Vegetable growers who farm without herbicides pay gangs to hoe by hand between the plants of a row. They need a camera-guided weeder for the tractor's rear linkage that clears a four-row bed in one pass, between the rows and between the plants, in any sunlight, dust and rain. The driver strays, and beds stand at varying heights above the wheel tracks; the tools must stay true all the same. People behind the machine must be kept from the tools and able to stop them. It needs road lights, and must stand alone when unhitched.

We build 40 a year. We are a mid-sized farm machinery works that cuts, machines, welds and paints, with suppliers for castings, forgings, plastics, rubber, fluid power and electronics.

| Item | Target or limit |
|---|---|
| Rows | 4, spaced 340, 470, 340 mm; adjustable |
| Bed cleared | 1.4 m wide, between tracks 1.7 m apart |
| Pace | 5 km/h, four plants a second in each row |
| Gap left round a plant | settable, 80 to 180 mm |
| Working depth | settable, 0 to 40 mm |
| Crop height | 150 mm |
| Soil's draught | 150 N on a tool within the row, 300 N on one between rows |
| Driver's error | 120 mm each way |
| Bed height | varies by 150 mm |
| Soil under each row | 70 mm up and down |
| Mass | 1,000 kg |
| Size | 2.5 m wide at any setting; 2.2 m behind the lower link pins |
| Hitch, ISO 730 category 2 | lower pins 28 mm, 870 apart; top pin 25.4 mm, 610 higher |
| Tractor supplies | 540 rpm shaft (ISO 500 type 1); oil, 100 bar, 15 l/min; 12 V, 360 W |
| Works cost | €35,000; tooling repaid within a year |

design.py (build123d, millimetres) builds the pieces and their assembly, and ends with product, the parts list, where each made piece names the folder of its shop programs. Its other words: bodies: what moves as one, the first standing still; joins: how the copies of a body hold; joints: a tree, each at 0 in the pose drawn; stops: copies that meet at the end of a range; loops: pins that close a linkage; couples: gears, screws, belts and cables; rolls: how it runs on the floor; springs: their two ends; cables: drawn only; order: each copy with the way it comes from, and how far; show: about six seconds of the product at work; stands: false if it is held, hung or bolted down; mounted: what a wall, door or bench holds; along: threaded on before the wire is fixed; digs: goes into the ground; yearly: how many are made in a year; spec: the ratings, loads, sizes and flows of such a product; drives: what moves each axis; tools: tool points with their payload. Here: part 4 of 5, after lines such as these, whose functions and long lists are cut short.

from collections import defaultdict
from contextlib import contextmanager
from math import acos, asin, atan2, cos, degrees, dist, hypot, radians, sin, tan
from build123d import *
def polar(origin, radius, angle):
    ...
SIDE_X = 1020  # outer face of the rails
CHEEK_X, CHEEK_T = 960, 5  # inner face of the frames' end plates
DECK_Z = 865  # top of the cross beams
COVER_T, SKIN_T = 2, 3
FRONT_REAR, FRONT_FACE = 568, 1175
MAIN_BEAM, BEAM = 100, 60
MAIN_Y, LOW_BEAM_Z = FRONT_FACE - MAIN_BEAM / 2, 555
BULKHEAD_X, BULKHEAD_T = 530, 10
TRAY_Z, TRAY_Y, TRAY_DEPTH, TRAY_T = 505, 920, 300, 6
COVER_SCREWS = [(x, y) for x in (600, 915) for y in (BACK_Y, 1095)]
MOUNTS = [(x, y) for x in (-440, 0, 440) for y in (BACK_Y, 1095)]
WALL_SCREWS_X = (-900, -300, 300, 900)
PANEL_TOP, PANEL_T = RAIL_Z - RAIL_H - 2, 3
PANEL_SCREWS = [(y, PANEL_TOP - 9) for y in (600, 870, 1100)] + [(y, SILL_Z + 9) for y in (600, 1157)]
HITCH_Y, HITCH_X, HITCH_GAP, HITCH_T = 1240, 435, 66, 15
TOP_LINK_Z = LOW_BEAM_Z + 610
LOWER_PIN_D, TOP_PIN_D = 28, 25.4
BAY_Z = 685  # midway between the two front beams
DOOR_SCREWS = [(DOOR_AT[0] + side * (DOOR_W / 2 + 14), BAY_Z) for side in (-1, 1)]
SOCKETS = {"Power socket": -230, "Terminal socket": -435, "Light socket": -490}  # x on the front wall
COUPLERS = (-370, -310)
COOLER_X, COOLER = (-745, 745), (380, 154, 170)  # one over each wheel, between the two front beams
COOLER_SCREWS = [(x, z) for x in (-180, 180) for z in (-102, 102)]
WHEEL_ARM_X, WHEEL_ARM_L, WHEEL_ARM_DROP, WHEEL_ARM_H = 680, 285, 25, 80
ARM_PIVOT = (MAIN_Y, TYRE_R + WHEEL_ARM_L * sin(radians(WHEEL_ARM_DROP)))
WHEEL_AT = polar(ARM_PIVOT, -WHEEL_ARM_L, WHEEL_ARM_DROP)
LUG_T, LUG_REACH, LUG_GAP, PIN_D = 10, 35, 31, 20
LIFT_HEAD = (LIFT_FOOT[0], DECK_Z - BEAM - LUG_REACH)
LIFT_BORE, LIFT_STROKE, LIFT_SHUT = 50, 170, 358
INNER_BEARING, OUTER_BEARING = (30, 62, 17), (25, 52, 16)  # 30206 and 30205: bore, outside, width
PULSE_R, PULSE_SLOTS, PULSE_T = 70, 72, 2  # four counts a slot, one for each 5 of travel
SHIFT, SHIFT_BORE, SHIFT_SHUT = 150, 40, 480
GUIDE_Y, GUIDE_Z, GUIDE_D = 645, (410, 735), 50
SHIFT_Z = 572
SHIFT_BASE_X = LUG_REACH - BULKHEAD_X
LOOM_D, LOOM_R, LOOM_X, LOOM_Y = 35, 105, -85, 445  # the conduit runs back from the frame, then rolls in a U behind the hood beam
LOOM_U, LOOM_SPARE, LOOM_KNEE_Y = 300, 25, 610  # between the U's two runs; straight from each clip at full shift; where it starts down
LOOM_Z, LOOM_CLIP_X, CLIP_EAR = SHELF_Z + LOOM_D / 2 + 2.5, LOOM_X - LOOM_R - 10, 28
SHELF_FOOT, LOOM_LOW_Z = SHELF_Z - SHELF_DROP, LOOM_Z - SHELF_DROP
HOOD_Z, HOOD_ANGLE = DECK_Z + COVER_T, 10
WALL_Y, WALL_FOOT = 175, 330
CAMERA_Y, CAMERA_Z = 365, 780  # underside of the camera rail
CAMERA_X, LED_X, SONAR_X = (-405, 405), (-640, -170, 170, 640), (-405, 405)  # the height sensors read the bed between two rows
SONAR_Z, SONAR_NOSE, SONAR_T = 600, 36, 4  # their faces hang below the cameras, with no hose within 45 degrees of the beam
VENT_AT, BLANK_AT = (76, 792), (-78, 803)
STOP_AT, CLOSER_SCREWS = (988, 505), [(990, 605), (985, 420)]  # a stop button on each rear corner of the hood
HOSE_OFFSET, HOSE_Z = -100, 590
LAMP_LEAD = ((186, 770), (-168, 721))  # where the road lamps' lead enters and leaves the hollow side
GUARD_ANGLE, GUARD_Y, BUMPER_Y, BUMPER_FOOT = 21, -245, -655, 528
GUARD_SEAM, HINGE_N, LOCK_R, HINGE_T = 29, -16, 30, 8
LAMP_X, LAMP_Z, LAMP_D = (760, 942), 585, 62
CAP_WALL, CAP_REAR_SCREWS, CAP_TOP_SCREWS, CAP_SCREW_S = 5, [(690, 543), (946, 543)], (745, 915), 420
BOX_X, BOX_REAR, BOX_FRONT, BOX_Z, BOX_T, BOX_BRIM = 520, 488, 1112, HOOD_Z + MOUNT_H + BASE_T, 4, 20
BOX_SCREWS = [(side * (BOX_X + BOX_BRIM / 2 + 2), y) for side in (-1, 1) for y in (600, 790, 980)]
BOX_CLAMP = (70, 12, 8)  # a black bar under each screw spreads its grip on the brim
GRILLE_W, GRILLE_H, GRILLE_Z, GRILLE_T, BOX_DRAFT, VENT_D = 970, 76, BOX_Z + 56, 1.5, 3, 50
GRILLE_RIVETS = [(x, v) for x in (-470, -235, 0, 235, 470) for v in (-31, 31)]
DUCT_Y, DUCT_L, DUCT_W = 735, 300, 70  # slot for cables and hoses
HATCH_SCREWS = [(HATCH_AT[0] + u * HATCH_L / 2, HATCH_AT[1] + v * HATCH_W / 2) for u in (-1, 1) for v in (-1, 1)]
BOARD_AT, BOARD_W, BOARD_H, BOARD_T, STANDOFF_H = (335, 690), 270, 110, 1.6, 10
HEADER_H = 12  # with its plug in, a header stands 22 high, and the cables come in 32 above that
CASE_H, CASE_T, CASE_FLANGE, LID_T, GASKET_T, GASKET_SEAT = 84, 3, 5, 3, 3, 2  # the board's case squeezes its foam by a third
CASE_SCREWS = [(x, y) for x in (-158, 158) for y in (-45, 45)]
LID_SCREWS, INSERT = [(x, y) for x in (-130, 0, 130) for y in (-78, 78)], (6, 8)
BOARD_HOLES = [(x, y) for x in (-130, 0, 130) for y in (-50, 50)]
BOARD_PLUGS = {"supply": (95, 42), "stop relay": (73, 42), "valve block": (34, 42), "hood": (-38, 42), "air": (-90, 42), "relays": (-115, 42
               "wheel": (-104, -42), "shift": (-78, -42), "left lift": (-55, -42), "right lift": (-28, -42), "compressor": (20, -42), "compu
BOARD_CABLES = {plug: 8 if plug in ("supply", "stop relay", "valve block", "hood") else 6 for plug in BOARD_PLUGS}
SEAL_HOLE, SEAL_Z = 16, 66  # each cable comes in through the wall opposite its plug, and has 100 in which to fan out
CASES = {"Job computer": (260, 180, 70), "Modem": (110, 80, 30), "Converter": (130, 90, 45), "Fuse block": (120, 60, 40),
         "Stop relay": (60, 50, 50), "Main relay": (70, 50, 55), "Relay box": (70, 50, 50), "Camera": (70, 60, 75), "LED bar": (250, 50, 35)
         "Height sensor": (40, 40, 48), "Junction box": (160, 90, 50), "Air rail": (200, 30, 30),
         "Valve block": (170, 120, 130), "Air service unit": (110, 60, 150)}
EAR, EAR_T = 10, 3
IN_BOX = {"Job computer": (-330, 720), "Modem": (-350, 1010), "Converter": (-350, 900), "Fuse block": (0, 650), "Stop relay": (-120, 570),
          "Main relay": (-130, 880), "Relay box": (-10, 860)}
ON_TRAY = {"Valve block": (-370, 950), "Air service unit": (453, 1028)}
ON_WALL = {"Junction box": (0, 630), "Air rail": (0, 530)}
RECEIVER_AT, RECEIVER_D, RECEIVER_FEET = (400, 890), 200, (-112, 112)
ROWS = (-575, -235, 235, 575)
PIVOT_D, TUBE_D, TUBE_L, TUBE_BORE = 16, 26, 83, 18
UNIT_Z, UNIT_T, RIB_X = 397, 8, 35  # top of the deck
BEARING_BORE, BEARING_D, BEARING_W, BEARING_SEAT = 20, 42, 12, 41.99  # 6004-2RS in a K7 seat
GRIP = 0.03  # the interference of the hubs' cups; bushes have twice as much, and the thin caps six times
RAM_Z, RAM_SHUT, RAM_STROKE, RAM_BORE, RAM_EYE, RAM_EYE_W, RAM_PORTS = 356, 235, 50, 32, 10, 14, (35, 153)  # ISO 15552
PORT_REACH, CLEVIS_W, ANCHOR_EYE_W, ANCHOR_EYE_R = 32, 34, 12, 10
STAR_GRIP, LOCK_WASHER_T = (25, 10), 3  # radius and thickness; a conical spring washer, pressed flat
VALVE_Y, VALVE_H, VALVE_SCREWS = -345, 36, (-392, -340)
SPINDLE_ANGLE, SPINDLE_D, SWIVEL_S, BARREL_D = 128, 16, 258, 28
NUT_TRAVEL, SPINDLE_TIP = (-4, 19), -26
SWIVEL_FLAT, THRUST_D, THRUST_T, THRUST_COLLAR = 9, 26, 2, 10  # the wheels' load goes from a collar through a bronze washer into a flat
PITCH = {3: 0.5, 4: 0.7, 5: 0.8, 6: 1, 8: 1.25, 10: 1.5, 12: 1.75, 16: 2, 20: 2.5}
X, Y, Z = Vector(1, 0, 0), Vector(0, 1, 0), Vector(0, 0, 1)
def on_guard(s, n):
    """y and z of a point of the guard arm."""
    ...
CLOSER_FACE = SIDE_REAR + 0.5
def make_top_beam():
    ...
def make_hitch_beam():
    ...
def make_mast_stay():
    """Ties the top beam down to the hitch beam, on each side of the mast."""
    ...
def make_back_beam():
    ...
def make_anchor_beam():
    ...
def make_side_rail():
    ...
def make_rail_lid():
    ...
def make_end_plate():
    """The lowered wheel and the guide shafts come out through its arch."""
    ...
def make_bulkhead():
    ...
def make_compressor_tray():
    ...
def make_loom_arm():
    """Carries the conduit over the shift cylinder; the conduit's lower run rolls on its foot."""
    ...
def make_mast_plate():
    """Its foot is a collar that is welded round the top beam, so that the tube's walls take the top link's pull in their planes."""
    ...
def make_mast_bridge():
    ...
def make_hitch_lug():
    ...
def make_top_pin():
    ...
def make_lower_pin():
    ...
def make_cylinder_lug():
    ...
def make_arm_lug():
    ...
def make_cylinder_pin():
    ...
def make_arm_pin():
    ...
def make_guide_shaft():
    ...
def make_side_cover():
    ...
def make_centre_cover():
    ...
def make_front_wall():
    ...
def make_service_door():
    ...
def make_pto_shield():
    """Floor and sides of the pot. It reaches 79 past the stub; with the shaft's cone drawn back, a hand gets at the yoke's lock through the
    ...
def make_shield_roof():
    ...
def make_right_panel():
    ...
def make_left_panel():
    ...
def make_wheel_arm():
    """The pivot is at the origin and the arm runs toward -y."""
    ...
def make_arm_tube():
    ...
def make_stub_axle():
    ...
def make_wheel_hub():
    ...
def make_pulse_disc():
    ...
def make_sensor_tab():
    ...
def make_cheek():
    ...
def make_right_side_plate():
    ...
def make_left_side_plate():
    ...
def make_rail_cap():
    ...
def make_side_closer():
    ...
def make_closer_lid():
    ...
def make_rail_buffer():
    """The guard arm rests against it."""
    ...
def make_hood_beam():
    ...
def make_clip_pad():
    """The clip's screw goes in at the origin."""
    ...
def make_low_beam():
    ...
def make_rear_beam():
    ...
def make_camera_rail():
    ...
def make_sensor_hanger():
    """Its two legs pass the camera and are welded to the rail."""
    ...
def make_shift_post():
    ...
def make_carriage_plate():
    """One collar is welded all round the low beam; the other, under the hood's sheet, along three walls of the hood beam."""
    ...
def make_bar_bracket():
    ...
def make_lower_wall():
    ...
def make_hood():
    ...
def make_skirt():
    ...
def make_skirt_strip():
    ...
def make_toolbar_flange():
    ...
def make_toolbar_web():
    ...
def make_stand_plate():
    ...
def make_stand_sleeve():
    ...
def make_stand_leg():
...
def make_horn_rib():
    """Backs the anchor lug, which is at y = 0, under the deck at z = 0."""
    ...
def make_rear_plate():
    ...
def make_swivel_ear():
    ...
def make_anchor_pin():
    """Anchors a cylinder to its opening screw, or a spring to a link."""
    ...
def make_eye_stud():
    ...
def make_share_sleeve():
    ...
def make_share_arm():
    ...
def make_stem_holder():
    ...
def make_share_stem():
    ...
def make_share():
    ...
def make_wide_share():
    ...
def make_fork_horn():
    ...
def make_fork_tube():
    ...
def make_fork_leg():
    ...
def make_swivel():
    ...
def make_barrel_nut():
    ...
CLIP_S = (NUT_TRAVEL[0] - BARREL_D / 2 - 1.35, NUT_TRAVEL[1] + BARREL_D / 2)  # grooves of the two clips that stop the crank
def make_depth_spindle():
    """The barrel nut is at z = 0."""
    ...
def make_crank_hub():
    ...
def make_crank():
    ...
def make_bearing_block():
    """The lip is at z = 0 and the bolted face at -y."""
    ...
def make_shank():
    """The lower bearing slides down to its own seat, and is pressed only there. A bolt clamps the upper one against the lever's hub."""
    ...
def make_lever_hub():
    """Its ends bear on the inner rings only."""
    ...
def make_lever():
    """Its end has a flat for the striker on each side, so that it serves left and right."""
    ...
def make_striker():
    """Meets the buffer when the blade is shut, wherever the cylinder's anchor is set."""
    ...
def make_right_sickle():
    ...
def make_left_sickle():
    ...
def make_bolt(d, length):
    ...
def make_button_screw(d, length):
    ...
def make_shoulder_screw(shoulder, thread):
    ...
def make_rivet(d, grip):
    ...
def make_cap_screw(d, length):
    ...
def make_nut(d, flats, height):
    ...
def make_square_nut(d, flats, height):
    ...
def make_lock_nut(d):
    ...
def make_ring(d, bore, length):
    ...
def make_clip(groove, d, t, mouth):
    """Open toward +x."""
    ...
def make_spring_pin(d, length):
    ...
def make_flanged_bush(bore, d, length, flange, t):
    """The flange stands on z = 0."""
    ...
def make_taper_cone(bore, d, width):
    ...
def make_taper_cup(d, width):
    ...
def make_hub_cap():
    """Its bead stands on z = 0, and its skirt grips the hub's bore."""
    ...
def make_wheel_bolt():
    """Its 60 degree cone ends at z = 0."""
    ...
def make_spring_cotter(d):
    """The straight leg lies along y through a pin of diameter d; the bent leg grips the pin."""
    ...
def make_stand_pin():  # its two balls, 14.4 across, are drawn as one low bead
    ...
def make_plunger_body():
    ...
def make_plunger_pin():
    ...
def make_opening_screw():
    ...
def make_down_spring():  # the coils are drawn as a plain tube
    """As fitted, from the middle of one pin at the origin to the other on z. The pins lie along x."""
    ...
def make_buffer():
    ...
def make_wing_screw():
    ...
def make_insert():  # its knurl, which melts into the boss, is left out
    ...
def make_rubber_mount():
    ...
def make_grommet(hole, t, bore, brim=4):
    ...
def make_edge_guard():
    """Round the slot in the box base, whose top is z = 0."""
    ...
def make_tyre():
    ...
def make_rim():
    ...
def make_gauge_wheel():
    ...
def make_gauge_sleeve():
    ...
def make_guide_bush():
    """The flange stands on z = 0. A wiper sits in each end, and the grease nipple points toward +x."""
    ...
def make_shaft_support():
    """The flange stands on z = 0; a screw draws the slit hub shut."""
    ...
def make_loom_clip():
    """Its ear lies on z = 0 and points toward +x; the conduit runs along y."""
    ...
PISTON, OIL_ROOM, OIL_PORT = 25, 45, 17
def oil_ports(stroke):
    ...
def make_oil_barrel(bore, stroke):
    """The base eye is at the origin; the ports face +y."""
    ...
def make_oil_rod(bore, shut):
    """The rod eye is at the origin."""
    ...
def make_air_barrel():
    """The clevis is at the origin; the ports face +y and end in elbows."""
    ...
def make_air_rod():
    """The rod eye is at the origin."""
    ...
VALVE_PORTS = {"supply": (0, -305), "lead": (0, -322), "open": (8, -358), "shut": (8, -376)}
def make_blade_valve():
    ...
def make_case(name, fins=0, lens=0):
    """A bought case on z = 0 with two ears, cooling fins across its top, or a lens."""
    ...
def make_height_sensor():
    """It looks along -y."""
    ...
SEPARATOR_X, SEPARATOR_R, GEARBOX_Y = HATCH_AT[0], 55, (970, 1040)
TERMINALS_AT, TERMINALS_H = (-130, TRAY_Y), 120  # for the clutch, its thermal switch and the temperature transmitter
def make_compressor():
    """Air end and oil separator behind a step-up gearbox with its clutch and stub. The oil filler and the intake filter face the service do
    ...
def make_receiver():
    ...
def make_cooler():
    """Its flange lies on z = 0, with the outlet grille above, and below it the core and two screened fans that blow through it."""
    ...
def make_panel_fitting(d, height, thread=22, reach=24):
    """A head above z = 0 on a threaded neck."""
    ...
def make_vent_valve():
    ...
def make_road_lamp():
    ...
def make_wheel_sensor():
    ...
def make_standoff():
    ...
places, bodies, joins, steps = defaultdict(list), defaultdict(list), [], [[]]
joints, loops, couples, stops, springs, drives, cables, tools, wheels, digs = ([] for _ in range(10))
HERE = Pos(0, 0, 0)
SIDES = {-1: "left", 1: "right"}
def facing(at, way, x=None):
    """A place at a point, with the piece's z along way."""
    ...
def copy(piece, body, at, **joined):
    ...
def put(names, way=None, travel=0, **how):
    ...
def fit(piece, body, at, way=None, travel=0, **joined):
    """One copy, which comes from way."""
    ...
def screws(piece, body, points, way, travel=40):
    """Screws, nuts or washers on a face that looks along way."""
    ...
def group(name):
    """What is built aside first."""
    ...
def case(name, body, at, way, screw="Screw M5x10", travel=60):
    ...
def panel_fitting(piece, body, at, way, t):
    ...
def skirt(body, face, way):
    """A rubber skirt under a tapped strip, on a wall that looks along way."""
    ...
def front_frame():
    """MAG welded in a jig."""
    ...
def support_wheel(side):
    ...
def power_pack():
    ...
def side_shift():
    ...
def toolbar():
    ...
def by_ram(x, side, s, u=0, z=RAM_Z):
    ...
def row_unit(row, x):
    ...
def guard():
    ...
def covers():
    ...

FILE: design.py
def front_covers():
    face = FRONT_FACE + SKIN_T
    with group("front wall") as wall_group:
        wall = fit("Front wall", "frame", Pos(0, FRONT_FACE, 0))
        shield = fit("PTO shield", "frame", HERE, Y, 50, weld=wall)
        fit("Shield roof", "frame", HERE, Z, 60, weld=[wall, shield])
        for x, z in DOOR_SCREWS:
            fit("Weld nut M8", "frame", facing((x, FRONT_FACE, z), -Y, Z), -Y, 20, weld=wall)
        for piece, x in (*SOCKETS.items(), *[("Oil coupler", x) for x in COUPLERS]):
            panel_fitting(piece, "frame", (x, face, BAY_Z), Y, SKIN_T)
        skirt("frame", face, Y)
    put(wall_group, Y, 200)
    screws("Screw M5x10", "frame", [(x, face, z) for x in WALL_SCREWS_X for z in (LOW_BEAM_Z, DECK_Z - MAIN_BEAM / 2)], Y)
    for at in COOLER_X:
        fit("Cooler", "frame", facing((at, face, BAY_Z), Y, X), Y, 200)
        screws("Screw M5x12", "frame", [(at + x, face + EAR_T, BAY_Z + z) for x, z in COOLER_SCREWS], Y)
    fit("Service door", "frame", Pos(0, face, 0), Y, 120)
    screws("Wing screw", "frame", [(x, face + COVER_T, z) for x, z in DOOR_SCREWS], Y)
    for side in SIDES:
        fit(f"{SIDES[side].title()} panel", "frame", Pos(side * (CHEEK_X + CHEEK_T), 0, 0), side * X, 100)
        screws("Shoulder screw 3", "frame", [(side * (CHEEK_X + CHEEK_T + PANEL_T), y, z) for y, z in PANEL_SCREWS], side * X, 80)
        fit("Side cover", "frame", Pos(0, 0, DECK_Z + COVER_T / 2) * Rot(0, 90 - 90 * side, 0), Z, 60)
        screws("Screw M5x10", "frame", [(side * x, y, HOOD_Z) for x, y in COVER_SCREWS], Z)
    for piece, x, z in (("Lower pin", -HITCH_X, LOW_BEAM_Z), ("Lower pin", HITCH_X, LOW_BEAM_Z), ("Top pin", 0, TOP_LINK_Z)):
        half = HITCH_GAP / 2 + HITCH_T
        pin = fit(piece, "frame", facing((x + half, HITCH_Y, z), X, Y), X, 140)
        fit(piece.replace("pin", "cotter"), "frame", facing((x - half - 2.25, HITCH_Y, z), X, Y), Z, 60, clamp=pin)


def top_box():
    fit("Centre cover", "frame", Pos(0, 0, DECK_Z), Z, 400)
    screws("Rubber mount", "frame", [(*p, HOOD_Z) for p in MOUNTS], Z)
    base = fit("Box base", "frame", Pos(0, 0, BOX_Z), Z, 400)
    screws("Lock nut M6", "frame", [(*p, BOX_Z) for p in MOUNTS], Z)
    fit("Service lid", "frame", Pos(0, 0, BOX_Z), Z, 200)
    screws("Screw M5x10", "frame", [(*p, BOX_Z + COVER_T) for p in HATCH_SCREWS], Z)
    fit("Edge guard", "frame", Pos(0, DUCT_Y, BOX_Z), Z, 30, snap=base)
    for name, at in IN_BOX.items():
        case(name, "frame", (*at, BOX_Z), Z)
    feet = [Vector(BOARD_AT[0] + x, BOARD_AT[1] + y, BOX_Z) for x, y in BOARD_HOLES]
    screws("Standoff", "frame", feet, Z)
    fit("Driver board", "frame", Pos(*BOARD_AT, BOX_Z + STANDOFF_H), Z, 60)
    screws("Screw M3x6", "frame", [p + Z * (STANDOFF_H + BOARD_T) for p in feet], Z)
    at = Pos(*BOARD_AT, BOX_Z)
    with group("board case") as case_group:
        shell = fit("Board case", "frame", at)
        for z, way in ((GASKET_SEAT - GASKET_T, -Z), (CASE_H - GASKET_SEAT, Z)):
            fit("Lid gasket", "frame", at * Pos(0, 0, z), way, 20, glue=shell)  # self-adhesive
        for p in LID_SCREWS:
            fit("Insert M5", "frame", at * Pos(*p, CASE_H), Z, 20, press=shell)
        for plug, d in BOARD_CABLES.items():
            entry, out = board_entry(plug)
            fit(f"Cable seal {d}", "frame", facing(at.position + entry, -out), out, 20, snap=shell)
    put(case_group, Z, 80)
    screws("Shoulder screw 5", "frame", [(at * Pos(*p, CASE_FLANGE)).position for p in CASE_SCREWS], Z)
    fit("Board lid", "frame", at * Pos(0, 0, CASE_H), Z, 40)
    screws("Screw M5x10", "frame", [(at * Pos(*p, CASE_H + LID_T)).position for p in LID_SCREWS], Z)
    out = GRILLE_PLANE.z_dir
    with group("top box") as box_group:
        fit("Top box", "frame", Pos(0, 0, BOX_Z))
        fit("Grille", "frame", Location(GRILLE_PLANE), out, 40)
        screws("Rivet", "frame", [GRILLE_PLANE.from_local_coords((*p, GRILLE_T)) for p in GRILLE_RIVETS], out)  # peel rivets, drawn solid
    put(box_group, Z, 400)
    put([copy("Box clamp", "frame", Pos(*p, BOX_Z + BOX_T)) for p in BOX_SCREWS], Z, 40)
    screws("Shoulder screw 12", "frame", [(*p, BOX_Z + BOX_T + BOX_CLAMP[2]) for p in BOX_SCREWS], Z)


front_frame()
for hand in SIDES:
    support_wheel(hand)
power_pack()
side_shift()
covers()
toolbar()
for number, row_x in enumerate(ROWS, 1):
    row_unit(number, row_x)
guard()
front_covers()
top_box()


# ---------------------------------------------------------------- cables and hoses
# 12 V from the tractor's battery through a 40 A fuse, 29.5 A with everything on: Power socket > 2 x 6 mm2 > Main relay > Fuse block.
#   The key switch in the cab works the Main relay through the Terminal socket. Switched off, it tells the Job computer to shut down,
#   the board drops every output, and 60 s later the whole machine is dead. The ways of the Fuse block feed
#   10 A      Driver board, 5.3 A, as the two wheels are trimmed in turn; its valve rail runs through the contacts of the Stop relay
#    2 A      Stop relay
#   15 A      Converter, 8 A in, 24 V out > Job computer and Modem; the cameras and the terminal take PoE from the computer
#   10 A      Relay box, lamps > Junction box > four LED bars, 2 A each; they burn only in work
#   10 A      Relay box, run > the fans of both Coolers, 3 A each, and the Compressor's clutch, 2 A, so that it never turns without them
# Overheating: the terminal warns at 100 C of oil, the board drops the clutch at 105, and a thermal switch in the clutch's own lead opens at 110.
# Stop loop, two channels: Stop relay > Terminal socket, for the stop and reset buttons in the cab > Junction box > both Stop buttons.
#   A stop or a loss of power drops every coil: the Blade valves centre and vent both sides of their cylinders, so the blades go limp
#   where they are; the oil valves shut; the dump valve vents the air; the clutch opens, and only the stub turns on, in its pot.
#   Only the reset button closes the relay again; the board reads the valve rail, and keeps every coil off until the terminal starts it.
# Road lamps, on the tractor's own fuses: Light socket > five cores (tail, stop, left, right, earth) > Junction box > a lead to each
#   corner, where the outer lamp is the indicator and the inner one the tail and stop lamp
# Driver board, with a surge clamp, and an output, a low-side switch and a freewheel diode for each coil; all are off in reset:
#   3 A fuse       hood trunk > Junction box > four Blade valves, an opening and a shutting coil of 0.33 A each, one on at a time
#   3 x 4 A fuses  Valve block: six coils, 1.5 A each, for the shift cylinder and the two lift cylinders
#   1 A fuse       Air service unit: dump valve, 0.33 A
#   1 A fuse       Relay box: two coils, 0.13 A each
#   1 A fuse       sensors: both channels of the Wheel sensor, two Height sensors, pressure, oil temperature, shift and lift transducers
#   0.5 A fuse     logic; RS-232 to the Job computer
# Travel: the left lift transducer gives the wheel arm's droop a, and the board takes 230 x (change of a, in radians) and the axle's own
#   shift, 285 x (change of cos a), off the wheel's count, so that a height correction adds no travel.
# Oil, 100 bar from the tractor, 7.5 l/min to shift and 4.4 to lift: Oil couplers > Valve block > cylinders
# Air, 7 bar, 1,370 l/min at four plants a second: Compressor > right Cooler > Receiver > Air service unit > Air rail > Blade valves > two cylinders each
# Heat, 10 kW of the Coolers' 13: the compressor's oil goes round through both in turn. Each draws 0.16 m3/s from its wheel bay, which breathes
#   through the ribbed panel and from below, and blows it forward out of the machine, away from the cameras and against the tractor's dirt.
# Hose ends, plugs and cable ties are left out

BEND = 4  # radius, in diameters
THIN, LEAD, DATA, TRUNK, OIL_HOSE, AIR_HOSE, UNIT_HOSE, RAM_TUBE = 4, 5, 6, 8, 13, 14, 10, 8
INSIDE_WALL = FRONT_FACE + SKIN_T - 24
# Each line's place in the conduit, across and up
IN_LOOM = {"main air": (0, -8), "hood": (10.5, -2.5), "lighting": (-10.5, -2.5), "road": (0, 3), "left camera": (-8.5, 6), "right camera": (8.5, 6), "stop": (0, 11)}
# Each line's x and row in the slot under the top box, and the height of its run in the box
SLOT = {"terminal": (-138, -0.3, 930), "power": (-124, 1, 1000), "cab switch": (-112, 1, 975), "cab stop": (-112, -1, 985), "left fans": (-58, 1, 962),
        "clutch": (-46, 1, 976), "right fans": (10, 1, 975), "valve block": (-25, -1, 975), "air": (85, -1, 949), "wheel": (-34, 1, 1015),
        "shift": (-22, 1, 1003), "left lift": (-10, 1, 991), "compressor": (40, 1, 979), "right lift": (70, 1, 949),
        **{line: (LOOM_X + IN_LOOM[line][0], row, level) for line, row, level in (
            ("hood", 0, 990), ("lighting", 0, 1015), ("left camera", -1, 915), ("right camera", -1, 945), ("stop", 1, 1000))}}
RUN_Z = {"supply": 988, "relay coil": 975, "stop relay": 970, "converter": 968, "relays": 962, "relay feed": 1024, "main": 1047}
# Each board cable's lane along the case, behind it or ahead of it
BOARD_LANES = {"relays": 592, "air": 583, "hood": 573, "valve block": 563, "stop relay": 553, "supply": 543,
               "wheel": 785, "shift": 793, "left lift": 801, "right lift": 809, "compressor": 817, "computer": 825}
LANES = (250, 262)  # along the wall, behind the cameras' view


def cable(d, *legs, finish="black rubber"):
    """Each leg is a body and the corners that are tied to it, some with a radius of their own; between two legs the cable hangs free."""
    through = []
    for body, *corners in legs:
        points = [Vector(*tuple(corner)[:3]) for corner in corners]
        ways = [(b - a).normalized() for a, b in zip(points, points[1:])]
        marks = [(points[0], ways[0])]
        for corner, point, before, after in zip(corners[1:], points[1:], ways, ways[1:]):
            reach = (*corner, BEND * d)[3] * tan(radians(before.get_angle(after) / 2))
            marks += [(point - before * reach, before), (point + after * reach, after)]
        marks.append((points[-1], ways[-1]))
        through += [[body, tuple(at), tuple(way)] for k, (at, way) in enumerate(marks) if not k or (at - marks[k - 1][0]).length > 0.5]
    cables.append({"d": d, "finish": finish, "through": through})


def duct(name, start):
    """Straight up through the slot, from that height."""
    x, row, level = SLOT[name]
    return [(x, DUCT_Y + 17 * row, z) for z in (start, level)]


def onto(at, z, level):
    return [(*at, level), (*at, z)]


def onto_case(name, offset, level):
    return onto([a + b for a, b in zip(IN_BOX[name], offset)], BOX_Z + CASES[name][2], level)


def onto_board(plug):
    """Along the board's case, in through its seal, across the board and down into the plug."""
    (x, y), level = (a + b for a, b in zip(BOARD_AT, BOARD_PLUGS[plug])), BOX_Z + SEAL_Z
    return [(x, BOARD_LANES[plug], level), *onto((x, y), BOX_Z + STANDOFF_H + BOARD_T + HEADER_H, level)]


def into_case(name, y, z, run=35):
    """Into the right end of a case in the top box."""
    end = IN_BOX[name][0] + CASES[name][0] / 2
    return [(x, IN_BOX[name][1] + y, z) for x in (end + run, end)]


def up_to_board(plug, start):
    x, _, level = SLOT[plug]
    return [*duct(plug, start), (x if BOARD_LANES[plug] < DUCT_Y else x + 75, BOARD_LANES[plug], level), *onto_board(plug)]


def up_to_case(line, start, name, offset):
    return [*duct(line, start), *onto_case(name, offset, SLOT[line][2])]


def up_to_computer(line, start, y):
    return [*duct(line, start), *into_case("Job computer", y, SLOT[line][2], 25)]


def from_wall(x, z=BAY_Z):
    return [(x, y, z) for y in (INSIDE_WALL, 1060)]


def from_cooler(side, z, y):
    """From a port beside its fans back to y."""
    return [(side * (COOLER_X[1] - COOLER[0] / 2 + 20), v, z) for v in (FRONT_FACE + SKIN_T - COOLER[2], y)]


def from_terminals(x, level):
    """Up from the compressor's terminal box."""
    return onto((TERMINALS_AT[0] + x, TERMINALS_AT[1]), TRAY_Z + TERMINALS_H, level)[::-1]


def box_wiring():
    for plug, name, offset, *by in (("supply", "Fuse block", (50, -20), (130, BOARD_LANES["supply"])), ("stop relay", "Stop relay", (20, -15)),
                                    ("relays", "Relay box", (25, -15), (125, 760), (125, BOARD_LANES["relays"]))):
        cable(BOARD_CABLES[plug], ("frame", *onto_case(name, offset, RUN_Z[plug])[::-1], *[(*p, RUN_Z[plug]) for p in by], *onto_board(plug)))
    for d, run, start, end in ((10, "main", ("Main relay", (22, 0)), ("Fuse block", (-45, 15))), (LEAD, "relay coil", ("Fuse block", (-35, -20)), ("Stop relay", (20, 5))),
                               (TRUNK, "relay feed", ("Fuse block", (20, 15)), ("Relay box", (25, 12)))):
        cable(d, ("frame", *onto_case(*start, RUN_Z[run])[::-1], *onto_case(*end, RUN_Z[run])))
    cable(THIN, ("frame", *onto_case("Main relay", (-25, -15), 962)[::-1], (-160, 795, 950), *into_case("Job computer", 75, 940, 18)[1:]))
    cable(DATA, ("frame", *onto_case("Fuse block", (-50, -20), RUN_Z["converter"])[::-1], (-180, 690, RUN_Z["converter"]), (-225, 900, 950), *into_case("Converter", 0, 910, 20)))
    (x, y), half = IN_BOX["Converter"], CASES["Converter"][1] / 2
    for d, name, side in ((DATA, "Job computer", -1), (LEAD, "Modem", 1)):
        cable(d, ("frame", (x, y + side * half, 900), (x, IN_BOX[name][1] - side * CASES[name][1] / 2, 900)))
    rear = IN_BOX["Job computer"][1] + CASES["Job computer"][1] / 2
    cable(DATA, ("frame", *into_case("Modem", 0, 900, 70)[::-1], (x + CASES["Modem"][0] / 2 + 70, rear, 900)))
    cable(BOARD_CABLES["computer"], ("frame", *onto_board("computer")[::-1], (60, BOARD_LANES["computer"], 1036), (-150, 775, 1036), (-165, 775, 925), (-200, 775, 925)))


def frame_wiring():
    cab, (x, y) = SOCKETS["Terminal socket"], ON_TRAY["Air service unit"]
    cable(10, ("frame", *from_wall(SOCKETS["Power socket"]), *up_to_case("power", BAY_Z, "Main relay", (0, 5))))
    cable(DATA, ("frame", *from_wall(cab, BAY_Z - 5), *up_to_computer("terminal", BAY_Z - 5, 15)))
    cable(DATA, ("frame", *from_wall(cab - 4, BAY_Z + 3), (-200, 790, 770), *up_to_case("cab stop", 790, "Stop relay", (-20, 12))))
    cable(THIN, ("frame", *from_wall(cab + 4, BAY_Z + 3), *up_to_case("cab switch", 760, "Main relay", (10, -17))))
    cable(BOARD_CABLES["valve block"], ("frame", *onto((-306, 980), TRAY_Z + CASES["Valve block"][2], 700)[::-1], *up_to_board("valve block", 700)))
    cable(BOARD_CABLES["air"], ("frame", *onto((x - 35, y - 15), TRAY_Z + CASES["Air service unit"][2], 825)[::-1], *up_to_board("air", 825)))
    cable(BOARD_CABLES["compressor"], ("frame", *from_terminals(20, 790), *up_to_board("compressor", 790)))
    cable(LEAD, ("frame", *from_terminals(-20, 810), *up_to_case("clutch", 810, "Relay box", (-25, 12))))
    cable(LEAD, ("frame", *from_cooler(1, 645, 775), *up_to_case("right fans", 645, "Relay box", (0, -15))))
    cable(LEAD, ("frame", *from_cooler(-1, 670, 840), (-500, 830, 700), (-200, 830, 830), *up_to_case("left fans", 830, "Relay box", (-25, -5))))
    cable(BOARD_CABLES["shift"], ("frame", (-200, GUIDE_Y + SHIFT_BORE / 2 + 5, SHIFT_Z), (-200, 730, SHIFT_Z), (-200, 730, 660), (-140, 785, 660), *up_to_board("shift", 660)))
    for side, name in SIDES.items():
        plug, level = f"{name} lift", LIFT_HEAD[1] - OIL_ROOM
        cable(BOARD_CABLES[plug], (f"{name} lift barrel", *[(side * (WHEEL_ARM_X - LIFT_BORE / 2 - 5 - u), LIFT_HEAD[0], level) for u in (0, 15)]),
              ("frame", (side * 592, 850, 762), (side * 580, 780, 770), (side * 200, 780, 782), (SLOT[plug][0], 805, 782), *up_to_board(plug, 782)))
    sensor = polar(WHEEL_AT, PULSE_R, 90 + WHEEL_ARM_DROP)
    cable(BOARD_CABLES["wheel"],
          ("left wheel arm", (-WHEEL_ARM_X - 2, *sensor), (-590, *sensor), (-590, *polar(ARM_PIVOT, -90, WHEEL_ARM_DROP)), (-590, *polar(ARM_PIVOT, -20, WHEEL_ARM_DROP))),
          ("frame", (-590, 1105, 450), (-590, 1040, 450), (-590, 975, 610), (-490, 950, 690), (-400, 860, 790), (-110, 800, 800), *up_to_board("wheel", 800)))

def oil_and_air():
    (x, y), depth = ON_TRAY["Valve block"], CASES["Valve block"][1] / 2
    for at in COUPLERS:
        cable(OIL_HOSE, ("frame", (at, INSIDE_WALL, BAY_Z), (at, 1100, BAY_Z), (at, 1050, 618), (at, y + depth, 618)))
    near, far = (SHIFT_BASE_X + s for s in oil_ports(2 * SHIFT))
    port = GUIDE_Y + SHIFT_BORE / 2 + OIL_PORT
    cable(OIL_HOSE, ("frame", (near, y - depth, SHIFT_Z), (near, port, SHIFT_Z)))
    cable(OIL_HOSE, ("frame", *[(u, v, SHIFT_Z) for u, v in ((near + 25, y - depth), (near + 25, 755), (far, 755), (far, port))]))
    port, lane = LIFT_HEAD[0] - LIFT_BORE / 2 - OIL_PORT, TRAY_Y - TRAY_DEPTH / 2 + 7.5
    for side in SIDES:
        for z, s in zip((604, 588), oil_ports(LIFT_STROKE)):
            cable(OIL_HOSE, ("frame", (x + 30 * side, y - depth, z), (x + 30 * side, lane, z), (side * (BULKHEAD_X + 14), lane, z)),
                  (f"{SIDES[side]} lift barrel", *[(side * WHEEL_ARM_X, v, LIFT_HEAD[1] - s) for v in (port - 15, port)]))
    lane, separator, (x, y) = 775, (SEPARATOR_X, TRAY_Y - SEPARATOR_R), ON_TRAY["Air service unit"]
    for d, z in ((AIR_HOSE, 745), (OIL_HOSE, 698)):
        cable(d, ("frame", *from_cooler(1, z, lane), (SEPARATOR_X, lane, z), (*separator, z)))
    cable(OIL_HOSE, ("frame", *from_cooler(1, 722, lane), *from_cooler(-1, 722, lane)[::-1]))
    cable(OIL_HOSE, ("frame", *from_cooler(-1, 748, 945), *onto((0, 945), TRAY_Z + 155, 748)))
    cable(AIR_HOSE, ("frame", *from_cooler(1, 670, RECEIVER_AT[1]), (RECEIVER_AT[0] + RECEIVER_D / 2, RECEIVER_AT[1], 670)))
    cable(AIR_HOSE, ("frame", (*polar(RECEIVER_AT, RECEIVER_D / 2, 65), 735), *onto((x + 30, y + 12), TRAY_Z + CASES["Air service unit"][2], 735)))


def loom(across, up):
    """The conduit's course, or that of a line in it: its corners on the frame, and where it comes out of the U on the hood."""
    x, y, z = LOOM_X + across, LOOM_Y - across, LOOM_LOW_Z + up
    u, r = LOOM_CLIP_X - LOOM_SPARE - SHIFT / 2, LOOM_U / 2 - up
    return [(x, LOOM_KNEE_Y, LOOM_Z + up, LOOM_R + up), (x, y, z, LOOM_R + across), (u - r, y, z, r), (u - r, y, z + r)], (u, y, z + 2 * r)


def to_hood(line, d, before, turn, *after):
    """Through the conduit, and on along x as far as turn."""
    corners, top = loom(*IN_LOOM[line])
    cable(d, ("frame", *before, *corners), ("hood", top, (turn, *top[1:]), *after))


def hood_wiring():
    face, top = WALL_Y + SKIN_T + CASES["Junction box"][2], ON_WALL["Junction box"][1] + CASES["Junction box"][1] / 2
    rail, rail_z = WALL_Y + SKIN_T + CASES["Air rail"][2], ON_WALL["Air rail"][1]
    z = {line: LOOM_Z + up for line, (_, up) in IN_LOOM.items()}
    corners, end = loom(0, 0)
    cable(LOOM_D, ("frame", (LOOM_X, GUIDE_Y + 35, LOOM_Z), *corners), ("hood", end, (LOOM_CLIP_X + 30, *end[1:])))  # corrugated conduit
    (left, right), length = CAMERA_X, CASES["Camera"][0]
    for line, turn, *after in (("left camera", -150, (-150, 412), (-305, 412), (-340, 380), (left + length / 2, 380)),
                               ("right camera", -110, (-110, 412), (305, 412), (340, 380), (right - length / 2, 380))):
        to_hood(line, DATA, up_to_computer(line, z[line], -25)[::-1], turn, *[(*p, 760) for p in after])
    light, air = SOCKETS["Light socket"], ON_TRAY["Air service unit"]
    for line, d, x, before in (("stop", DATA, -36, up_to_case("stop", z["stop"], "Stop relay", (0, 12))[::-1]),
                               ("road", 7, -22, [*from_wall(light), (light, 805, 650), (LOOM_X, 805, z["road"])]),
                               ("hood", TRUNK, -8, up_to_board("hood", z["hood"])[::-1]),
                               ("lighting", TRUNK, 8, up_to_case("lighting", z["lighting"], "Relay box", (-8, 12))[::-1])):
        to_hood(line, d, before, x, (x, LOOM_Y, 730), (x, 290, 650), (x, face, 650))
    outlet = [(air[0] - CASES["Air service unit"][0] / 2, air[1], 560), (250, air[1], 560), (250, 815, 560), (100, 815, z["main air"]), (LOOM_X, 815, z["main air"])]
    to_hood("main air", AIR_HOSE, outlet, 28, (28, LOOM_Y, 720), (28, 290, rail_z), (28, rail, rail_z))
    for x in LED_X:
        cable(LEAD, ("hood", *onto((x / 15, 228 - abs(x) / 30), top, 760)[::-1], (x, 290, 760), (x, CAMERA_Y - CASES["LED bar"][1] / 2, 760)))
    for x in SONAR_X:
        level = SONAR_Z + SONAR_NOSE
        cable(LEAD, ("hood", *onto((x / 15, 200), top, 800)[::-1], (x, 225, 800), (x, 225, level), (x, CAMERA_Y - BEAM / 2 - SONAR_T - CASES["Height sensor"][2], level)))
    cable(RAM_TUBE, ("hood", (100, 198, rail_z), (150, 198, rail_z), (150, 198, 725), (VENT_AT[0], 125, VENT_AT[1]), (VENT_AT[0], 24, VENT_AT[1])), finish="white plastic")
    for side in SIDES:
        hollow, stem, (enter, leave) = side * (CHEEK_X + CHEEK_T + SIDE_X - SKIN_T) / 2, BUMPER_Y + 12, LAMP_LEAD
        outer, inner = (side * x for x in LAMP_X[::-1])
        into = [[*onto((side * x, enter[0]), top, enter[1] + up)[::-1], (hollow, enter[0], enter[1] + up)] for x, up in ((62, 2.5), (72, -2.5))]
        cable(THIN, ("hood", *into[0], (hollow, *leave), (side * 920, *leave)),  # the loop is long enough for the guard up or down
              ("guard", (side * 920, *on_guard(45, HINGE_N)), (outer, *on_guard(45, HINGE_N)), (outer, stem + 30, LAMP_Z + 2), (outer, stem, LAMP_Z + 2)))
        cable(THIN, ("guard", (outer, stem, LAMP_Z - 2), (outer, stem + 25, LAMP_Z - 10), (inner, stem + 25, LAMP_Z - 10), (inner, stem, LAMP_Z)))
        cable(THIN, ("hood", *into[1], *[(side * STOP_AT[0], CLOSER_FACE + y, STOP_AT[1]) for y in (90, 24)]))
    for (row, x), outlet, level in zip(enumerate(ROWS, 1), (-85, -55, 55, 85), (630, 605, 605, 630)):
        unit_hoses(row, x, ((outlet, rail, rail_z), (outlet * 0.8, face, level)))


def unit_hoses(row, x, starts):
    """Air and lead hang in a loop from the hood's wall to the blade valve, which feeds both cylinders."""
    carrier, top = f"carrier {row}", UNIT_Z + VALVE_H + 8
    for d, start, lane, aside, port in zip((UNIT_HOSE, LEAD), starts, LANES if x < 0 else LANES[::-1], (3, -6), ("supply", "lead")):
        at, y = x + HOSE_OFFSET + aside, VALVE_PORTS[port][1]
        cable(d, ("hood", start, (start[0], lane, start[2]), (at, lane, HOSE_Z), (at, 110, HOSE_Z), (at, 110, HOSE_Z - 55)),
              (carrier, (at, -205, top + 20), (at, -240, top + 55), (at, y, top + 55), *onto((x, y), top, top + 55)))
    for side in SIDES:
        for port, along in zip(("open", "shut"), RAM_PORTS):
            start, end = Vector(x + side * VALVE_PORTS[port][0], VALVE_PORTS[port][1]), by_ram(x, side, -along, PORT_REACH, 0)
            crest = start + (end - start).normalized() * (BEND * RAM_TUBE + 1)
            cable(RAM_TUBE, (carrier, start + Z * top, start + Z * (top + 41), crest + Z * (top + 41)),
                  (f"barrel {row} {SIDES[side]}", end + Z * 410, end + Z * (RAM_Z + 6)), finish="white plastic")


box_wiring()
frame_wiring()
oil_and_air()
hood_wiring()


def copies(name, piece):
    return [at * piece for at in places[name]]


if __name__ == "__main__":
    assembly = Compound(children=[
        *copies("Top beam", make_top_beam()),  # Top beam
        *copies("Bulkhead", make_bulkhead()),  # Bulkhead
        *copies("Hitch beam", make_hitch_beam()),  # Hitch beam
        *copies("Back beam", make_back_beam()),  # Back beam
        *copies("Compressor tray", make_compressor_tray()),  # Compressor tray
        *copies("Cylinder lug", make_cylinder_lug()),  # Cylinder lug
        *copies("Mast plate", make_mast_plate()),  # Mast plate
        *copies("Mast bridge", make_mast_bridge()),  # Mast bridge
        *copies("Mast stay", make_mast_stay()),  # Mast stay
        *copies("Anchor beam", make_anchor_beam()),  # Anchor beam
        *copies("Hitch lug", make_hitch_lug()),  # Hitch lug
        *copies("Arm lug", make_arm_lug()),  # Arm lug
        *copies("Side rail", make_side_rail()),  # Side rail
        *copies("Rail lid", make_rail_lid()),  # Rail lid
        *copies("End plate", make_end_plate()),  # End plate
        *copies("Wheel hub", make_wheel_hub()),  # Wheel hub
        *copies("Taper cup", make_taper_cup(*INNER_BEARING[1:])),  # Taper cup
        *copies("Taper cone", make_taper_cone(*INNER_BEARING)),  # Taper cone
        *copies("Outer cup", make_taper_cup(*OUTER_BEARING[1:])),  # Outer cup
        *copies("Outer cone", make_taper_cone(*OUTER_BEARING)),  # Outer cone
        *copies("Hub seal", make_ring(62, 40, 7)),  # Hub seal
        *copies("Pulse disc", make_pulse_disc()),  # Pulse disc
        *copies("Screw M5x12", make_button_screw(5, 12)),  # Screw M5x12
        *copies("Wheel arm", make_wheel_arm()),  # Wheel arm
        *copies("Arm tube", make_arm_tube()),  # Arm tube
        *copies("Stub axle", make_stub_axle()),  # Stub axle
        *copies("Sensor tab", make_sensor_tab()),  # Sensor tab
        *copies("Wheel sensor", make_wheel_sensor()),  # Wheel sensor
        *copies("Thin nut M12", make_nut(12, 18, 6)),  # Thin nut M12
        *copies("Arm bush", make_flanged_bush(PIN_D, PIN_D + 3 + 2 * GRIP, 26.5, 30, 1.5)),  # Arm bush
        *copies("Washer M20", make_ring(37, 21, 3)),  # Washer M20
        *copies("Lock nut M20", make_lock_nut(20)),  # Lock nut M20
        *copies("Hub cap", make_hub_cap()),  # Hub cap
        *copies("Tyre", make_tyre()),  # Tyre
        *copies("Rim", make_rim()),  # Rim
        *copies("Wheel bolt", make_wheel_bolt()),  # Wheel bolt
        *copies("Arm pin", make_arm_pin()),  # Arm pin
        *copies("Circlip 20", make_clip(19, 26, 1.2, 3)),  # Circlip 20
        *copies("Lift barrel", make_oil_barrel(LIFT_BORE, LIFT_STROKE)),  # Lift barrel
        *copies("Lift rod", make_oil_rod(LIFT_BORE, LIFT_SHUT)),  # Lift rod
        *copies("Cylinder pin", make_cylinder_pin()),  # Cylinder pin
        *copies("Compressor", make_compressor()),  # Compressor
        *copies("Bolt M10x30", make_bolt(10, 30)),  # Bolt M10x30
        *copies("Lock nut M10", make_lock_nut(10)),  # Lock nut M10
        *copies("Receiver", make_receiver()),  # Receiver
        *copies("Screw M5x10", make_button_screw(5, 10)),  # Screw M5x10
        *copies("Valve block", make_case("Valve block", 3)),  # Valve block
        *copies("Air service unit", make_case("Air service unit")),  # Air service unit
        *copies("Loom arm", make_loom_arm()),  # Loom arm
        *copies("Loom clip", make_loom_clip()),  # Loom clip
        *copies("Hood beam", make_hood_beam()),  # Hood beam
        *copies("Carriage plate", make_carriage_plate()),  # Carriage plate
        *copies("Clip pad", make_clip_pad()),  # Clip pad
        *copies("Low beam", make_low_beam()),  # Low beam
        *copies("Shift post", make_shift_post()),  # Shift post
        *copies("Cheek", make_cheek()),  # Cheek
        *copies("Camera rail", make_camera_rail()),  # Camera rail
        *copies("Sensor hanger", make_sensor_hanger()),  # Sensor hanger
        *copies("Rear beam", make_rear_beam()),  # Rear beam
        *copies("Bar bracket", make_bar_bracket()),  # Bar bracket
        *copies("Lower wall", make_lower_wall()),  # Lower wall
        *copies("Weld nut M12", make_nut(12, 19, 10)),  # Weld nut M12
        *copies("Rail buffer", make_rail_buffer()),  # Rail buffer
        *copies("Side closer", make_side_closer()),  # Side closer
        *copies("Rail cap", make_rail_cap()),  # Rail cap
        *copies("Left side plate", make_left_side_plate()),  # Left side plate
        *copies("Right side plate", make_right_side_plate()),  # Right side plate
        *copies("Guide bush", make_guide_bush()),  # Guide bush
        *copies("Camera", make_case("Camera", lens=36)),  # Camera
        *copies("LED bar", make_case("LED bar")),  # LED bar
        *copies("Height sensor", make_height_sensor()),  # Height sensor
        *copies("Junction box", make_case("Junction box")),  # Junction box
        *copies("Nut M5", make_nut(5, 8, 4.7)),  # Nut M5
        *copies("Air rail", make_case("Air rail")),  # Air rail
        *copies("Hose grommet", make_grommet(30, SKIN_T, 22)),  # Hose grommet
        *copies("Lead grommet", make_grommet(20, CHEEK_T, 12)),  # Lead grommet
        *copies("Skirt", make_skirt()),  # Skirt
        *copies("Skirt strip", make_skirt_strip()),  # Skirt strip
        *copies("Guide shaft", make_guide_shaft()),  # Guide shaft
        *copies("Shaft support", make_shaft_support()),  # Shaft support
        *copies("Screw M8x30", make_cap_screw(8, 30)),  # Screw M8x30
        *copies("Bolt M12x25", make_bolt(12, 25)),  # Bolt M12x25
        *copies("Shift barrel", make_oil_barrel(SHIFT_BORE, 2 * SHIFT)),  # Shift barrel
        *copies("Shift rod", make_oil_rod(SHIFT_BORE, SHIFT_SHUT)),  # Shift rod
        *copies("Hood", make_hood()),  # Hood
        *copies("Vent valve", make_vent_valve()),  # Vent valve
        *copies("Panel nut M22", make_nut(22, 27, 5)),  # Panel nut M22
        *copies("Closer lid", make_closer_lid()),  # Closer lid
        *copies("Toolbar flange", make_toolbar_flange()),  # Toolbar flange
        *copies("Toolbar web", make_toolbar_web()),  # Toolbar web
        *copies("Clamp plate", make_clamp_plate()),  # Clamp plate
        *copies("Clamp hook", make_clamp_hook()),  # Clamp hook
        *copies("Head", make_head()),  # Head
        *copies("Wedge plate", make_wedge_plate()),  # Wedge plate
        *copies("Washer M16", make_ring(30, 17, 3)),  # Washer M16
        *copies("Bolt M16x35", make_bolt(16, 35)),  # Bolt M16x35
        *copies("Stand plate", make_stand_plate()),  # Stand plate
        *copies("Stand sleeve", make_stand_sleeve()),  # Stand sleeve
        *copies("Bolt M16x110", make_bolt(16, 110)),  # Bolt M16x110
        *copies("Stand leg", make_stand_leg()),  # Stand leg
        *copies("Stand foot", make_stand_foot()),  # Stand foot
        *copies("Stand pin", make_stand_pin()),  # Stand pin
        *copies("Link", make_link()),  # Link
        *copies("Pivot tube", make_pivot_tube()),  # Pivot tube
        *copies("Pivot bush", make_flanged_bush(PIVOT_D, TUBE_BORE + 2 * GRIP, 17, 24, 1)),  # Pivot bush
        *copies("Down spring", make_down_spring()),  # Down spring
        *copies("Pivot pin", make_pivot_pin()),  # Pivot pin
        *copies("Anchor pin", make_anchor_pin()),  # Anchor pin
        *copies("Hook pin", make_hook_pin()),  # Hook pin
        *copies("Lift hook", make_lift_hook()),  # Lift hook
        *copies("Lock nut M12", make_lock_nut(12)),  # Lock nut M12
        *copies("Post", make_post()),  # Post
        *copies("Float stop", make_float_stop()),  # Float stop
        *copies("Share sleeve", make_share_sleeve()),  # Share sleeve
        *copies("Weld nut M10", make_nut(10, 17, 8)),  # Weld nut M10
        *copies("Screw M8x10", make_cap_screw(8, 10)),  # Screw M8x10
        *copies("Deck", make_deck()),  # Deck
        *copies("Rear plate", make_rear_plate()),  # Rear plate
        *copies("Deck gusset", make_deck_gusset()),  # Deck gusset
        *copies("Buffer lug", make_buffer_lug()),  # Buffer lug
        *copies("Anchor lug", make_anchor_lug()),  # Anchor lug
        *copies("Horn rib", make_horn_rib()),  # Horn rib
        *copies("Deck rib", make_deck_rib()),  # Deck rib
        *copies("Swivel ear", make_swivel_ear()),  # Swivel ear
        *copies("Blade valve", make_blade_valve()),  # Blade valve
        *copies("Screw M4x40", make_cap_screw(4, 40)),  # Screw M4x40
        *copies("Unit weight", make_unit_weight()),  # Unit weight
        *copies("Fork tube", make_fork_tube()),  # Fork tube
        *copies("Fork horn", make_fork_horn()),  # Fork horn
        *copies("Fork leg", make_fork_leg()),  # Fork leg
        *copies("Gauge wheel", make_gauge_wheel()),  # Gauge wheel
        *copies("Gauge sleeve", make_gauge_sleeve()),  # Gauge sleeve
        *copies("Bolt M12x80", make_bolt(12, 80)),  # Bolt M12x80
        *copies("Barrel nut", make_barrel_nut()),  # Barrel nut
        *copies("Swivel", make_swivel()),  # Swivel
        *copies("Depth spindle", make_depth_spindle()),  # Depth spindle
        *copies("Thrust washer", make_ring(THRUST_D, SPINDLE_D + 0.2, THRUST_T)),  # Thrust washer
        *copies("Crank hub", make_crank_hub()),  # Crank hub
        *copies("Crank", make_crank()),  # Crank
        *copies("Spring pin 5x26", make_spring_pin(5, 26)),  # Spring pin 5x26
        *copies("E-clip 12", make_clip(12, 23, 1.3, 10.4)),  # E-clip 12
        *copies("Wave washer", make_ring(30, 17, 0.5)),  # Wave washer
        *copies("Opening screw", make_opening_screw()),  # Opening screw
        *copies("Anchor eye", make_anchor_eye()),  # Anchor eye
        *copies("Lock washer", make_ring(29, 13, LOCK_WASHER_T)),  # Lock washer
        *copies("Star grip", make_star_grip()),  # Star grip
        *copies("Lever hub", make_lever_hub()),  # Lever hub
        *copies("Lever", make_lever()),  # Lever
        *copies("Eye stud", make_eye_stud()),  # Eye stud
        *copies("Striker", make_striker()),  # Striker
        *copies("Blade buffer", make_buffer()),  # Blade buffer
        *copies("Shank", make_shank()),  # Shank
        *copies("Bearing block", make_bearing_block()),  # Bearing block
        *copies("Bearing outer", make_ring(BEARING_D, 27.2, BEARING_W)),  # Bearing outer
        *copies("Bearing inner", make_ring(27, BEARING_BORE, BEARING_W)),  # Bearing inner
        *copies("Spring pin 6x30", make_spring_pin(6, 30)),  # Spring pin 6x30
        *copies("Wide washer M8", make_ring(24, 8.4, 2)),  # Wide washer M8
        *copies("Bolt M8x20", make_bolt(8, 20)),  # Bolt M8x20
        *copies("Bolt M8x30", make_bolt(8, 30)),  # Bolt M8x30
        *copies("Air barrel", make_air_barrel()),  # Air barrel
        *copies("Air rod", make_air_rod()),  # Air rod
        *copies("E-clip 8", make_clip(8, 16, 1, 6.5)),  # E-clip 8
        *copies("Left sickle", make_left_sickle()),  # Left sickle
        *copies("Bolt M10x20", make_bolt(10, 20)),  # Bolt M10x20
        *copies("Right sickle", make_right_sickle()),  # Right sickle
        *copies("Stem holder", make_stem_holder()),  # Stem holder
        *copies("Share arm", make_share_arm()),  # Share arm
        *copies("Share stem", make_share_stem()),  # Share stem
        *copies("Share", make_share()),  # Share
        *copies("Wide share", make_wide_share()),  # Wide share
        *copies("Bumper", make_bumper()),  # Bumper
        *copies("Guard arm", make_guard_arm()),  # Guard arm
        *copies("Hinge plate", make_hinge_plate()),  # Hinge plate
        *copies("Guard gusset", make_guard_gusset()),  # Guard gusset
        *copies("Guard strut", make_guard_strut()),  # Guard strut
        *copies("Foot bar", make_foot_bar()),  # Foot bar
        *copies("Left lamp housing", make_left_lamp_housing()),  # Left lamp housing
        *copies("Shoulder screw 5", make_shoulder_screw(CAP_WALL, 10)),  # Shoulder screw 5
        *copies("Lock nut M5", make_lock_nut(5)),  # Lock nut M5
        *copies("Road lamp", make_road_lamp()),  # Road lamp
        *copies("Thin nut M10", make_nut(10, 16, 5)),  # Thin nut M10
        *copies("Right lamp housing", make_right_lamp_housing()),  # Right lamp housing
        *copies("Guard pin", make_guard_pin()),  # Guard pin
        *copies("Plunger body", make_plunger_body()),  # Plunger body
        *copies("Plunger pin", make_plunger_pin()),  # Plunger pin
        *copies("Front wall", make_front_wall()),  # Front wall
        *copies("PTO shield", make_pto_shield()),  # PTO shield
        *copies("Shield roof", make_shield_roof()),  # Shield roof
        *copies("Weld nut M8", make_square_nut(8, 14, 6.5)),  # Weld nut M8
        *copies("Service door", make_service_door()),  # Service door
        *copies("Wing screw", make_wing_screw()),  # Wing screw
        *copies("Stop button", make_panel_fitting(40, 32)),  # Stop button
        *copies("Power socket", make_panel_fitting(48, 40)),  # Power socket
        *copies("Terminal socket", make_panel_fitting(30, 18)),  # Terminal socket
        *copies("Light socket", make_panel_fitting(54, 45)),  # Light socket
        *copies("Oil coupler", make_panel_fitting(32, 40)),  # Oil coupler
        *copies("Left panel", make_left_panel()),  # Left panel
        *copies("Shoulder screw 3", make_shoulder_screw(PANEL_T, 7)),  # Shoulder screw 3
        *copies("Side cover", make_side_cover()),  # Side cover
        *copies("Right panel", make_right_panel()),  # Right panel
        *copies("Lower pin", make_lower_pin()),  # Lower pin
        *copies("Lower cotter", make_spring_cotter(LOWER_PIN_D)),  # Lower cotter
        *copies("Top pin", make_top_pin()),  # Top pin
        *copies("Top cotter", make_spring_cotter(TOP_PIN_D)),  # Top cotter
        *copies("Centre cover", make_centre_cover()),  # Centre cover
        *copies("Rubber mount", make_rubber_mount()),  # Rubber mount
        *copies("Box base", make_box_base()),  # Box base
        *copies("Lock nut M6", make_lock_nut(6)),  # Lock nut M6
        *copies("Service lid", make_service_lid()),  # Service lid
        *copies("Edge guard", make_edge_guard()),  # Edge guard
        *copies("Cooler", make_cooler()),  # Cooler
        *copies("Job computer", make_case("Job computer", 14)),  # Job computer
        *copies("Modem", make_case("Modem")),  # Modem
        *copies("Converter", make_case("Converter", 8)),  # Converter
        *copies("Fuse block", make_case("Fuse block")),  # Fuse block
        *copies("Stop relay", make_case("Stop relay")),  # Stop relay
        *copies("Main relay", make_case("Main relay")),  # Main relay
        *copies("Relay box", make_case("Relay box")),  # Relay box
        *copies("Standoff", make_standoff()),  # Standoff
        *copies("Driver board", make_driver_board()),  # Driver board
        *copies("Screw M3x6", make_cap_screw(3, 6)),  # Screw M3x6
        *copies("Board case", make_board_case()),  # Board case
        *copies("Insert M5", make_insert()),  # Insert M5
        *copies("Board lid", make_board_lid()),  # Board lid
        *copies("Lid gasket", make_lid_gasket()),  # Lid gasket
        *copies("Cable seal 8", make_grommet(SEAL_HOLE, CASE_T, 8, 2.5)),  # Cable seal 8
        *copies("Cable seal 6", make_grommet(SEAL_HOLE, CASE_T, 6, 2.5)),  # Cable seal 6
        *copies("Top box", make_top_box()),  # Top box
        *copies("Grille", make_grille()),  # Grille
        *copies("Rivet", make_rivet(4, BOX_T + GRILLE_T)),  # Rivet
        *copies("Box clamp", make_box_clamp()),  # Box clamp
        *copies("Shoulder screw 12", make_shoulder_screw(BOX_T + BOX_CLAMP[2], 7)),  # Shoulder screw 12
    ])

S355, S235, DC01, C45, WEAR = "structural steel S355", "mild steel S235", "steel DC01", "steel C45", "wear steel 450 HB"
RED, BLACK, BLUE, ZINC, DARK = "#d9201c paint", "black paint", "#1f5fa8 paint", "zinc steel", "#35373b plastic"


def made(name, material, finish, **more):
    return {name: {"folder": name.lower().replace(" ", "_"), "material": material, "finish": finish, **more}}


def thread(d, start, end, male=False, pitch=None):
    return {"male": male, "d": d, "pitch": pitch or PITCH[d], "from": start, "to": end}


pieces = {
    **made("Top beam", S355, RED),
    **made("Bulkhead", S355, RED),
    **made("Hitch beam", S355, RED),
    **made("Back beam", S355, RED),
    **made("Compressor tray", S235, RED),
    **made("Cylinder lug", S355, RED),
    **made("Mast plate", S355, RED),
    **made("Mast bridge", S235, RED),
    **made("Mast stay", S355, RED),
    **made("Anchor beam", S355, RED),
    **made("Hitch lug", S355, RED),
    **made("Arm lug", S355, RED),
    **made("Side rail", S355, RED),
    **made("Rail lid", S355, RED),
    **made("End plate", S355, RED),
    **made("Wheel hub", S355, RED),
    **made("Pulse disc", S355, ZINC),
    **made("Wheel arm", S355, RED),
    **made("Arm tube", S355, RED),
    **made("Stub axle", S355, RED, threads=[thread(20, (0, 0, 255.5), (0, 0, 226.5), True)]),
    **made("Sensor tab", S355, RED),
    **made("Loom arm", S235, RED),
    **made("Arm pin", "alloy steel 42CrMo4", ZINC),
    **made("Cylinder pin", C45, ZINC),
    **made("Hood beam", S355, RED),
    **made("Carriage plate", S355, RED),
    **made("Clip pad", S355, RED),
    **made("Low beam", S355, RED),
    **made("Shift post", S355, RED),
    **made("Cheek", S355, RED),
    **made("Camera rail", S355, RED),
    **made("Sensor hanger", S355, RED),
    **made("Rear beam", S355, RED),
    **made("Bar bracket", S355, RED),
    **made("Lower wall", S235, RED),
    **made("Rail buffer", S355, RED),
    **made("Side closer", S235, RED),
    **made("Rail cap", S235, RED),
    **made("Left side plate", S235, RED),
    **made("Right side plate", S235, RED),
    **made("Skirt", "rubber EPDM", "black rubber"),
    **made("Skirt strip", S235, RED),
    **made("Guide shaft", "hardened shaft steel", "chrome"),
    **made("Hood", DC01, RED),
    **made("Closer lid", DC01, RED),
    **made("Toolbar flange", S355, RED),
    **made("Toolbar web", S355, RED),
    **made("Clamp plate", S355, RED),
    **made("Clamp hook", S355, RED),
    **made("Head", S235, RED),
    **made("Wedge plate", S355, ZINC),
    **made("Stand plate", S355, RED),
    **made("Stand sleeve", S355, RED),
    **made("Stand leg", S355, RED),
    **made("Stand foot", S355, RED),
    **made("Link", S355, RED),
    **made("Pivot tube", S355, RED),
    **made("Pivot pin", C45, ZINC),
    **made("Anchor pin", C45, ZINC),
    **made("Hook pin", C45, ZINC),
    **made("Lift hook", S355, ZINC),
    **made("Post", S235, RED),
    **made("Float stop", S355, RED),
    **made("Share sleeve", S355, RED),
    **made("Deck", S355, RED),
    **made("Rear plate", S355, RED),
    **made("Deck gusset", S355, RED),
    **made("Buffer lug", S355, RED),
    **made("Anchor lug", S355, RED),
    **made("Horn rib", S355, RED),
    **made("Deck rib", S355, RED),
    **made("Unit weight", S355, RED),
    **made("Swivel ear", S355, RED),
    **made("Fork tube", S355, RED),
    **made("Fork horn", S355, RED),

    **made("Fork leg", S355, RED),
    **made("Barrel nut", "phosphor bronze", "bronze", threads=[thread(16, (-BARREL_D / 2, 0, 0), (BARREL_D / 2, 0, 0))]),
    **made("Swivel", S355, ZINC),
    **made("Depth spindle", C45, ZINC, threads=[thread(16, (0, 0, SPINDLE_TIP), (0, 0, CLIP_S[1]), True)]),
    **made("Crank hub", S355, ZINC),
    **made("Crank", S355, ZINC),
    **made("Lever hub", S355, ZINC),
    **made("Lever", S355, ZINC),
    **made("Eye stud", S355, ZINC),
    **made("Striker", S355, ZINC),
    **made("Shank", "stainless steel 304", "stainless steel"),
    **made("Bearing block", "aluminium 6061-T6", "aluminium"),
    **made("Left sickle", WEAR, "grey paint"),
    **made("Right sickle", WEAR, "grey paint"),
    **made("Stem holder", S355, ZINC),
    **made("Share arm", S355, ZINC),
    **made("Share stem", S355, BLUE),
    **made("Share", WEAR, BLACK),
    **made("Wide share", WEAR, BLACK),
    **made("Bumper", S235, RED),
    **made("Guard arm", S355, RED),
    **made("Hinge plate", S355, RED),
    **made("Guard gusset", S355, RED),
    **made("Guard strut", S355, RED),
    **made("Foot bar", S355, RED),
    **made("Left lamp housing", "PA12", DARK),
    **made("Right lamp housing", "PA12", DARK),
    **made("Guard pin", C45, ZINC),
    **made("Front wall", S235, RED),
    **made("PTO shield", S235, RED),
    **made("Shield roof", S235, RED),
    **made("Service door", DC01, RED),
    **made("Left panel", "ASA", "black plastic"),
    **made("Side cover", DC01, RED),
    **made("Right panel", "ASA", "black plastic"),
    **made("Lower pin", C45, ZINC),
    **made("Top pin", C45, ZINC),
    **made("Centre cover", DC01, RED),
    **made("Box base", "aluminium 5052-H32", BLACK),
    **made("Service lid", "aluminium 5052-H32", BLACK),
    **made("Driver board", "FR4", "green"),
    **made("Board case", "PA12", DARK),
    **made("Board lid", "aluminium 5052-H32", BLACK),
    **made("Lid gasket", "foam", "black rubber"),
    **made("Top box", "ASA", DARK),
    **made("Box clamp", "PA12", "black plastic"),
    **made("Grille", "aluminium 5052-H32", BLACK),
    "Taper cup": {"bought": "taper roller bearing 30206", "grams": 80, "finish": "steel", "material": "bearing steel"},
    "Taper cone": {"bought": "taper roller bearing 30206", "grams": 150, "finish": "steel", "material": "bearing steel"},
    "Outer cup": {"bought": "taper roller bearing 30205", "grams": 50, "finish": "steel", "material": "bearing steel"},
    "Outer cone": {"bought": "taper roller bearing 30205", "grams": 100, "finish": "steel", "material": "bearing steel"},
    "Hub seal": {"bought": "shaft seal 40x62x7 NBR", "grams": 25, "finish": "black rubber", "material": "rubber NBR"},
    "Screw M5x12": {"bought": "ISO7380 M5x12"},
    "Wheel sensor": {"bought": "two-channel Hall gear tooth sensor M12, module 2, 12 V 0.2 W", "grams": 35, "finish": "chrome", "material": "brass", "threads": [thread(12, (0, 0, 0), (0, 0, 70), True)]},
    "Thin nut M12": {"bought": "ISO4035 M12"},
    "Arm bush": {"bought": "PTFE-lined steel flanged plain bush 20x23x26.5, maintenance free", "grams": 26, "finish": "steel", "material": "steel"},
    "Washer M20": {"bought": "ISO7089 M20"},
    "Lock nut M20": {"bought": "ISO7040 M20"},
    "Hub cap": {"bought": "push-in grease cap 52", "grams": 60, "finish": "zinc steel", "material": "steel"},
    "Tyre": {"bought": "implement wheel 18x8.50-8, pattern 5/67/112", "grams": 5500, "finish": "black rubber", "material": "rubber"},
    "Rim": {"bought": "implement wheel 18x8.50-8, pattern 5/67/112", "grams": 3200, "finish": "light grey paint", "material": "steel"},
    "Wheel bolt": {"bought": "wheel bolt M12x1.5x18 with a 60 degree cone", "grams": 42, "finish": "zinc steel", "material": "steel", "threads": [thread(12, (0, 0, 0), (0, 0, -18), True, 1.5)]},
    "Circlip 20": {"bought": "DIN 471 circlip 20", "grams": 1.3, "finish": "blackened steel", "material": "spring steel"},
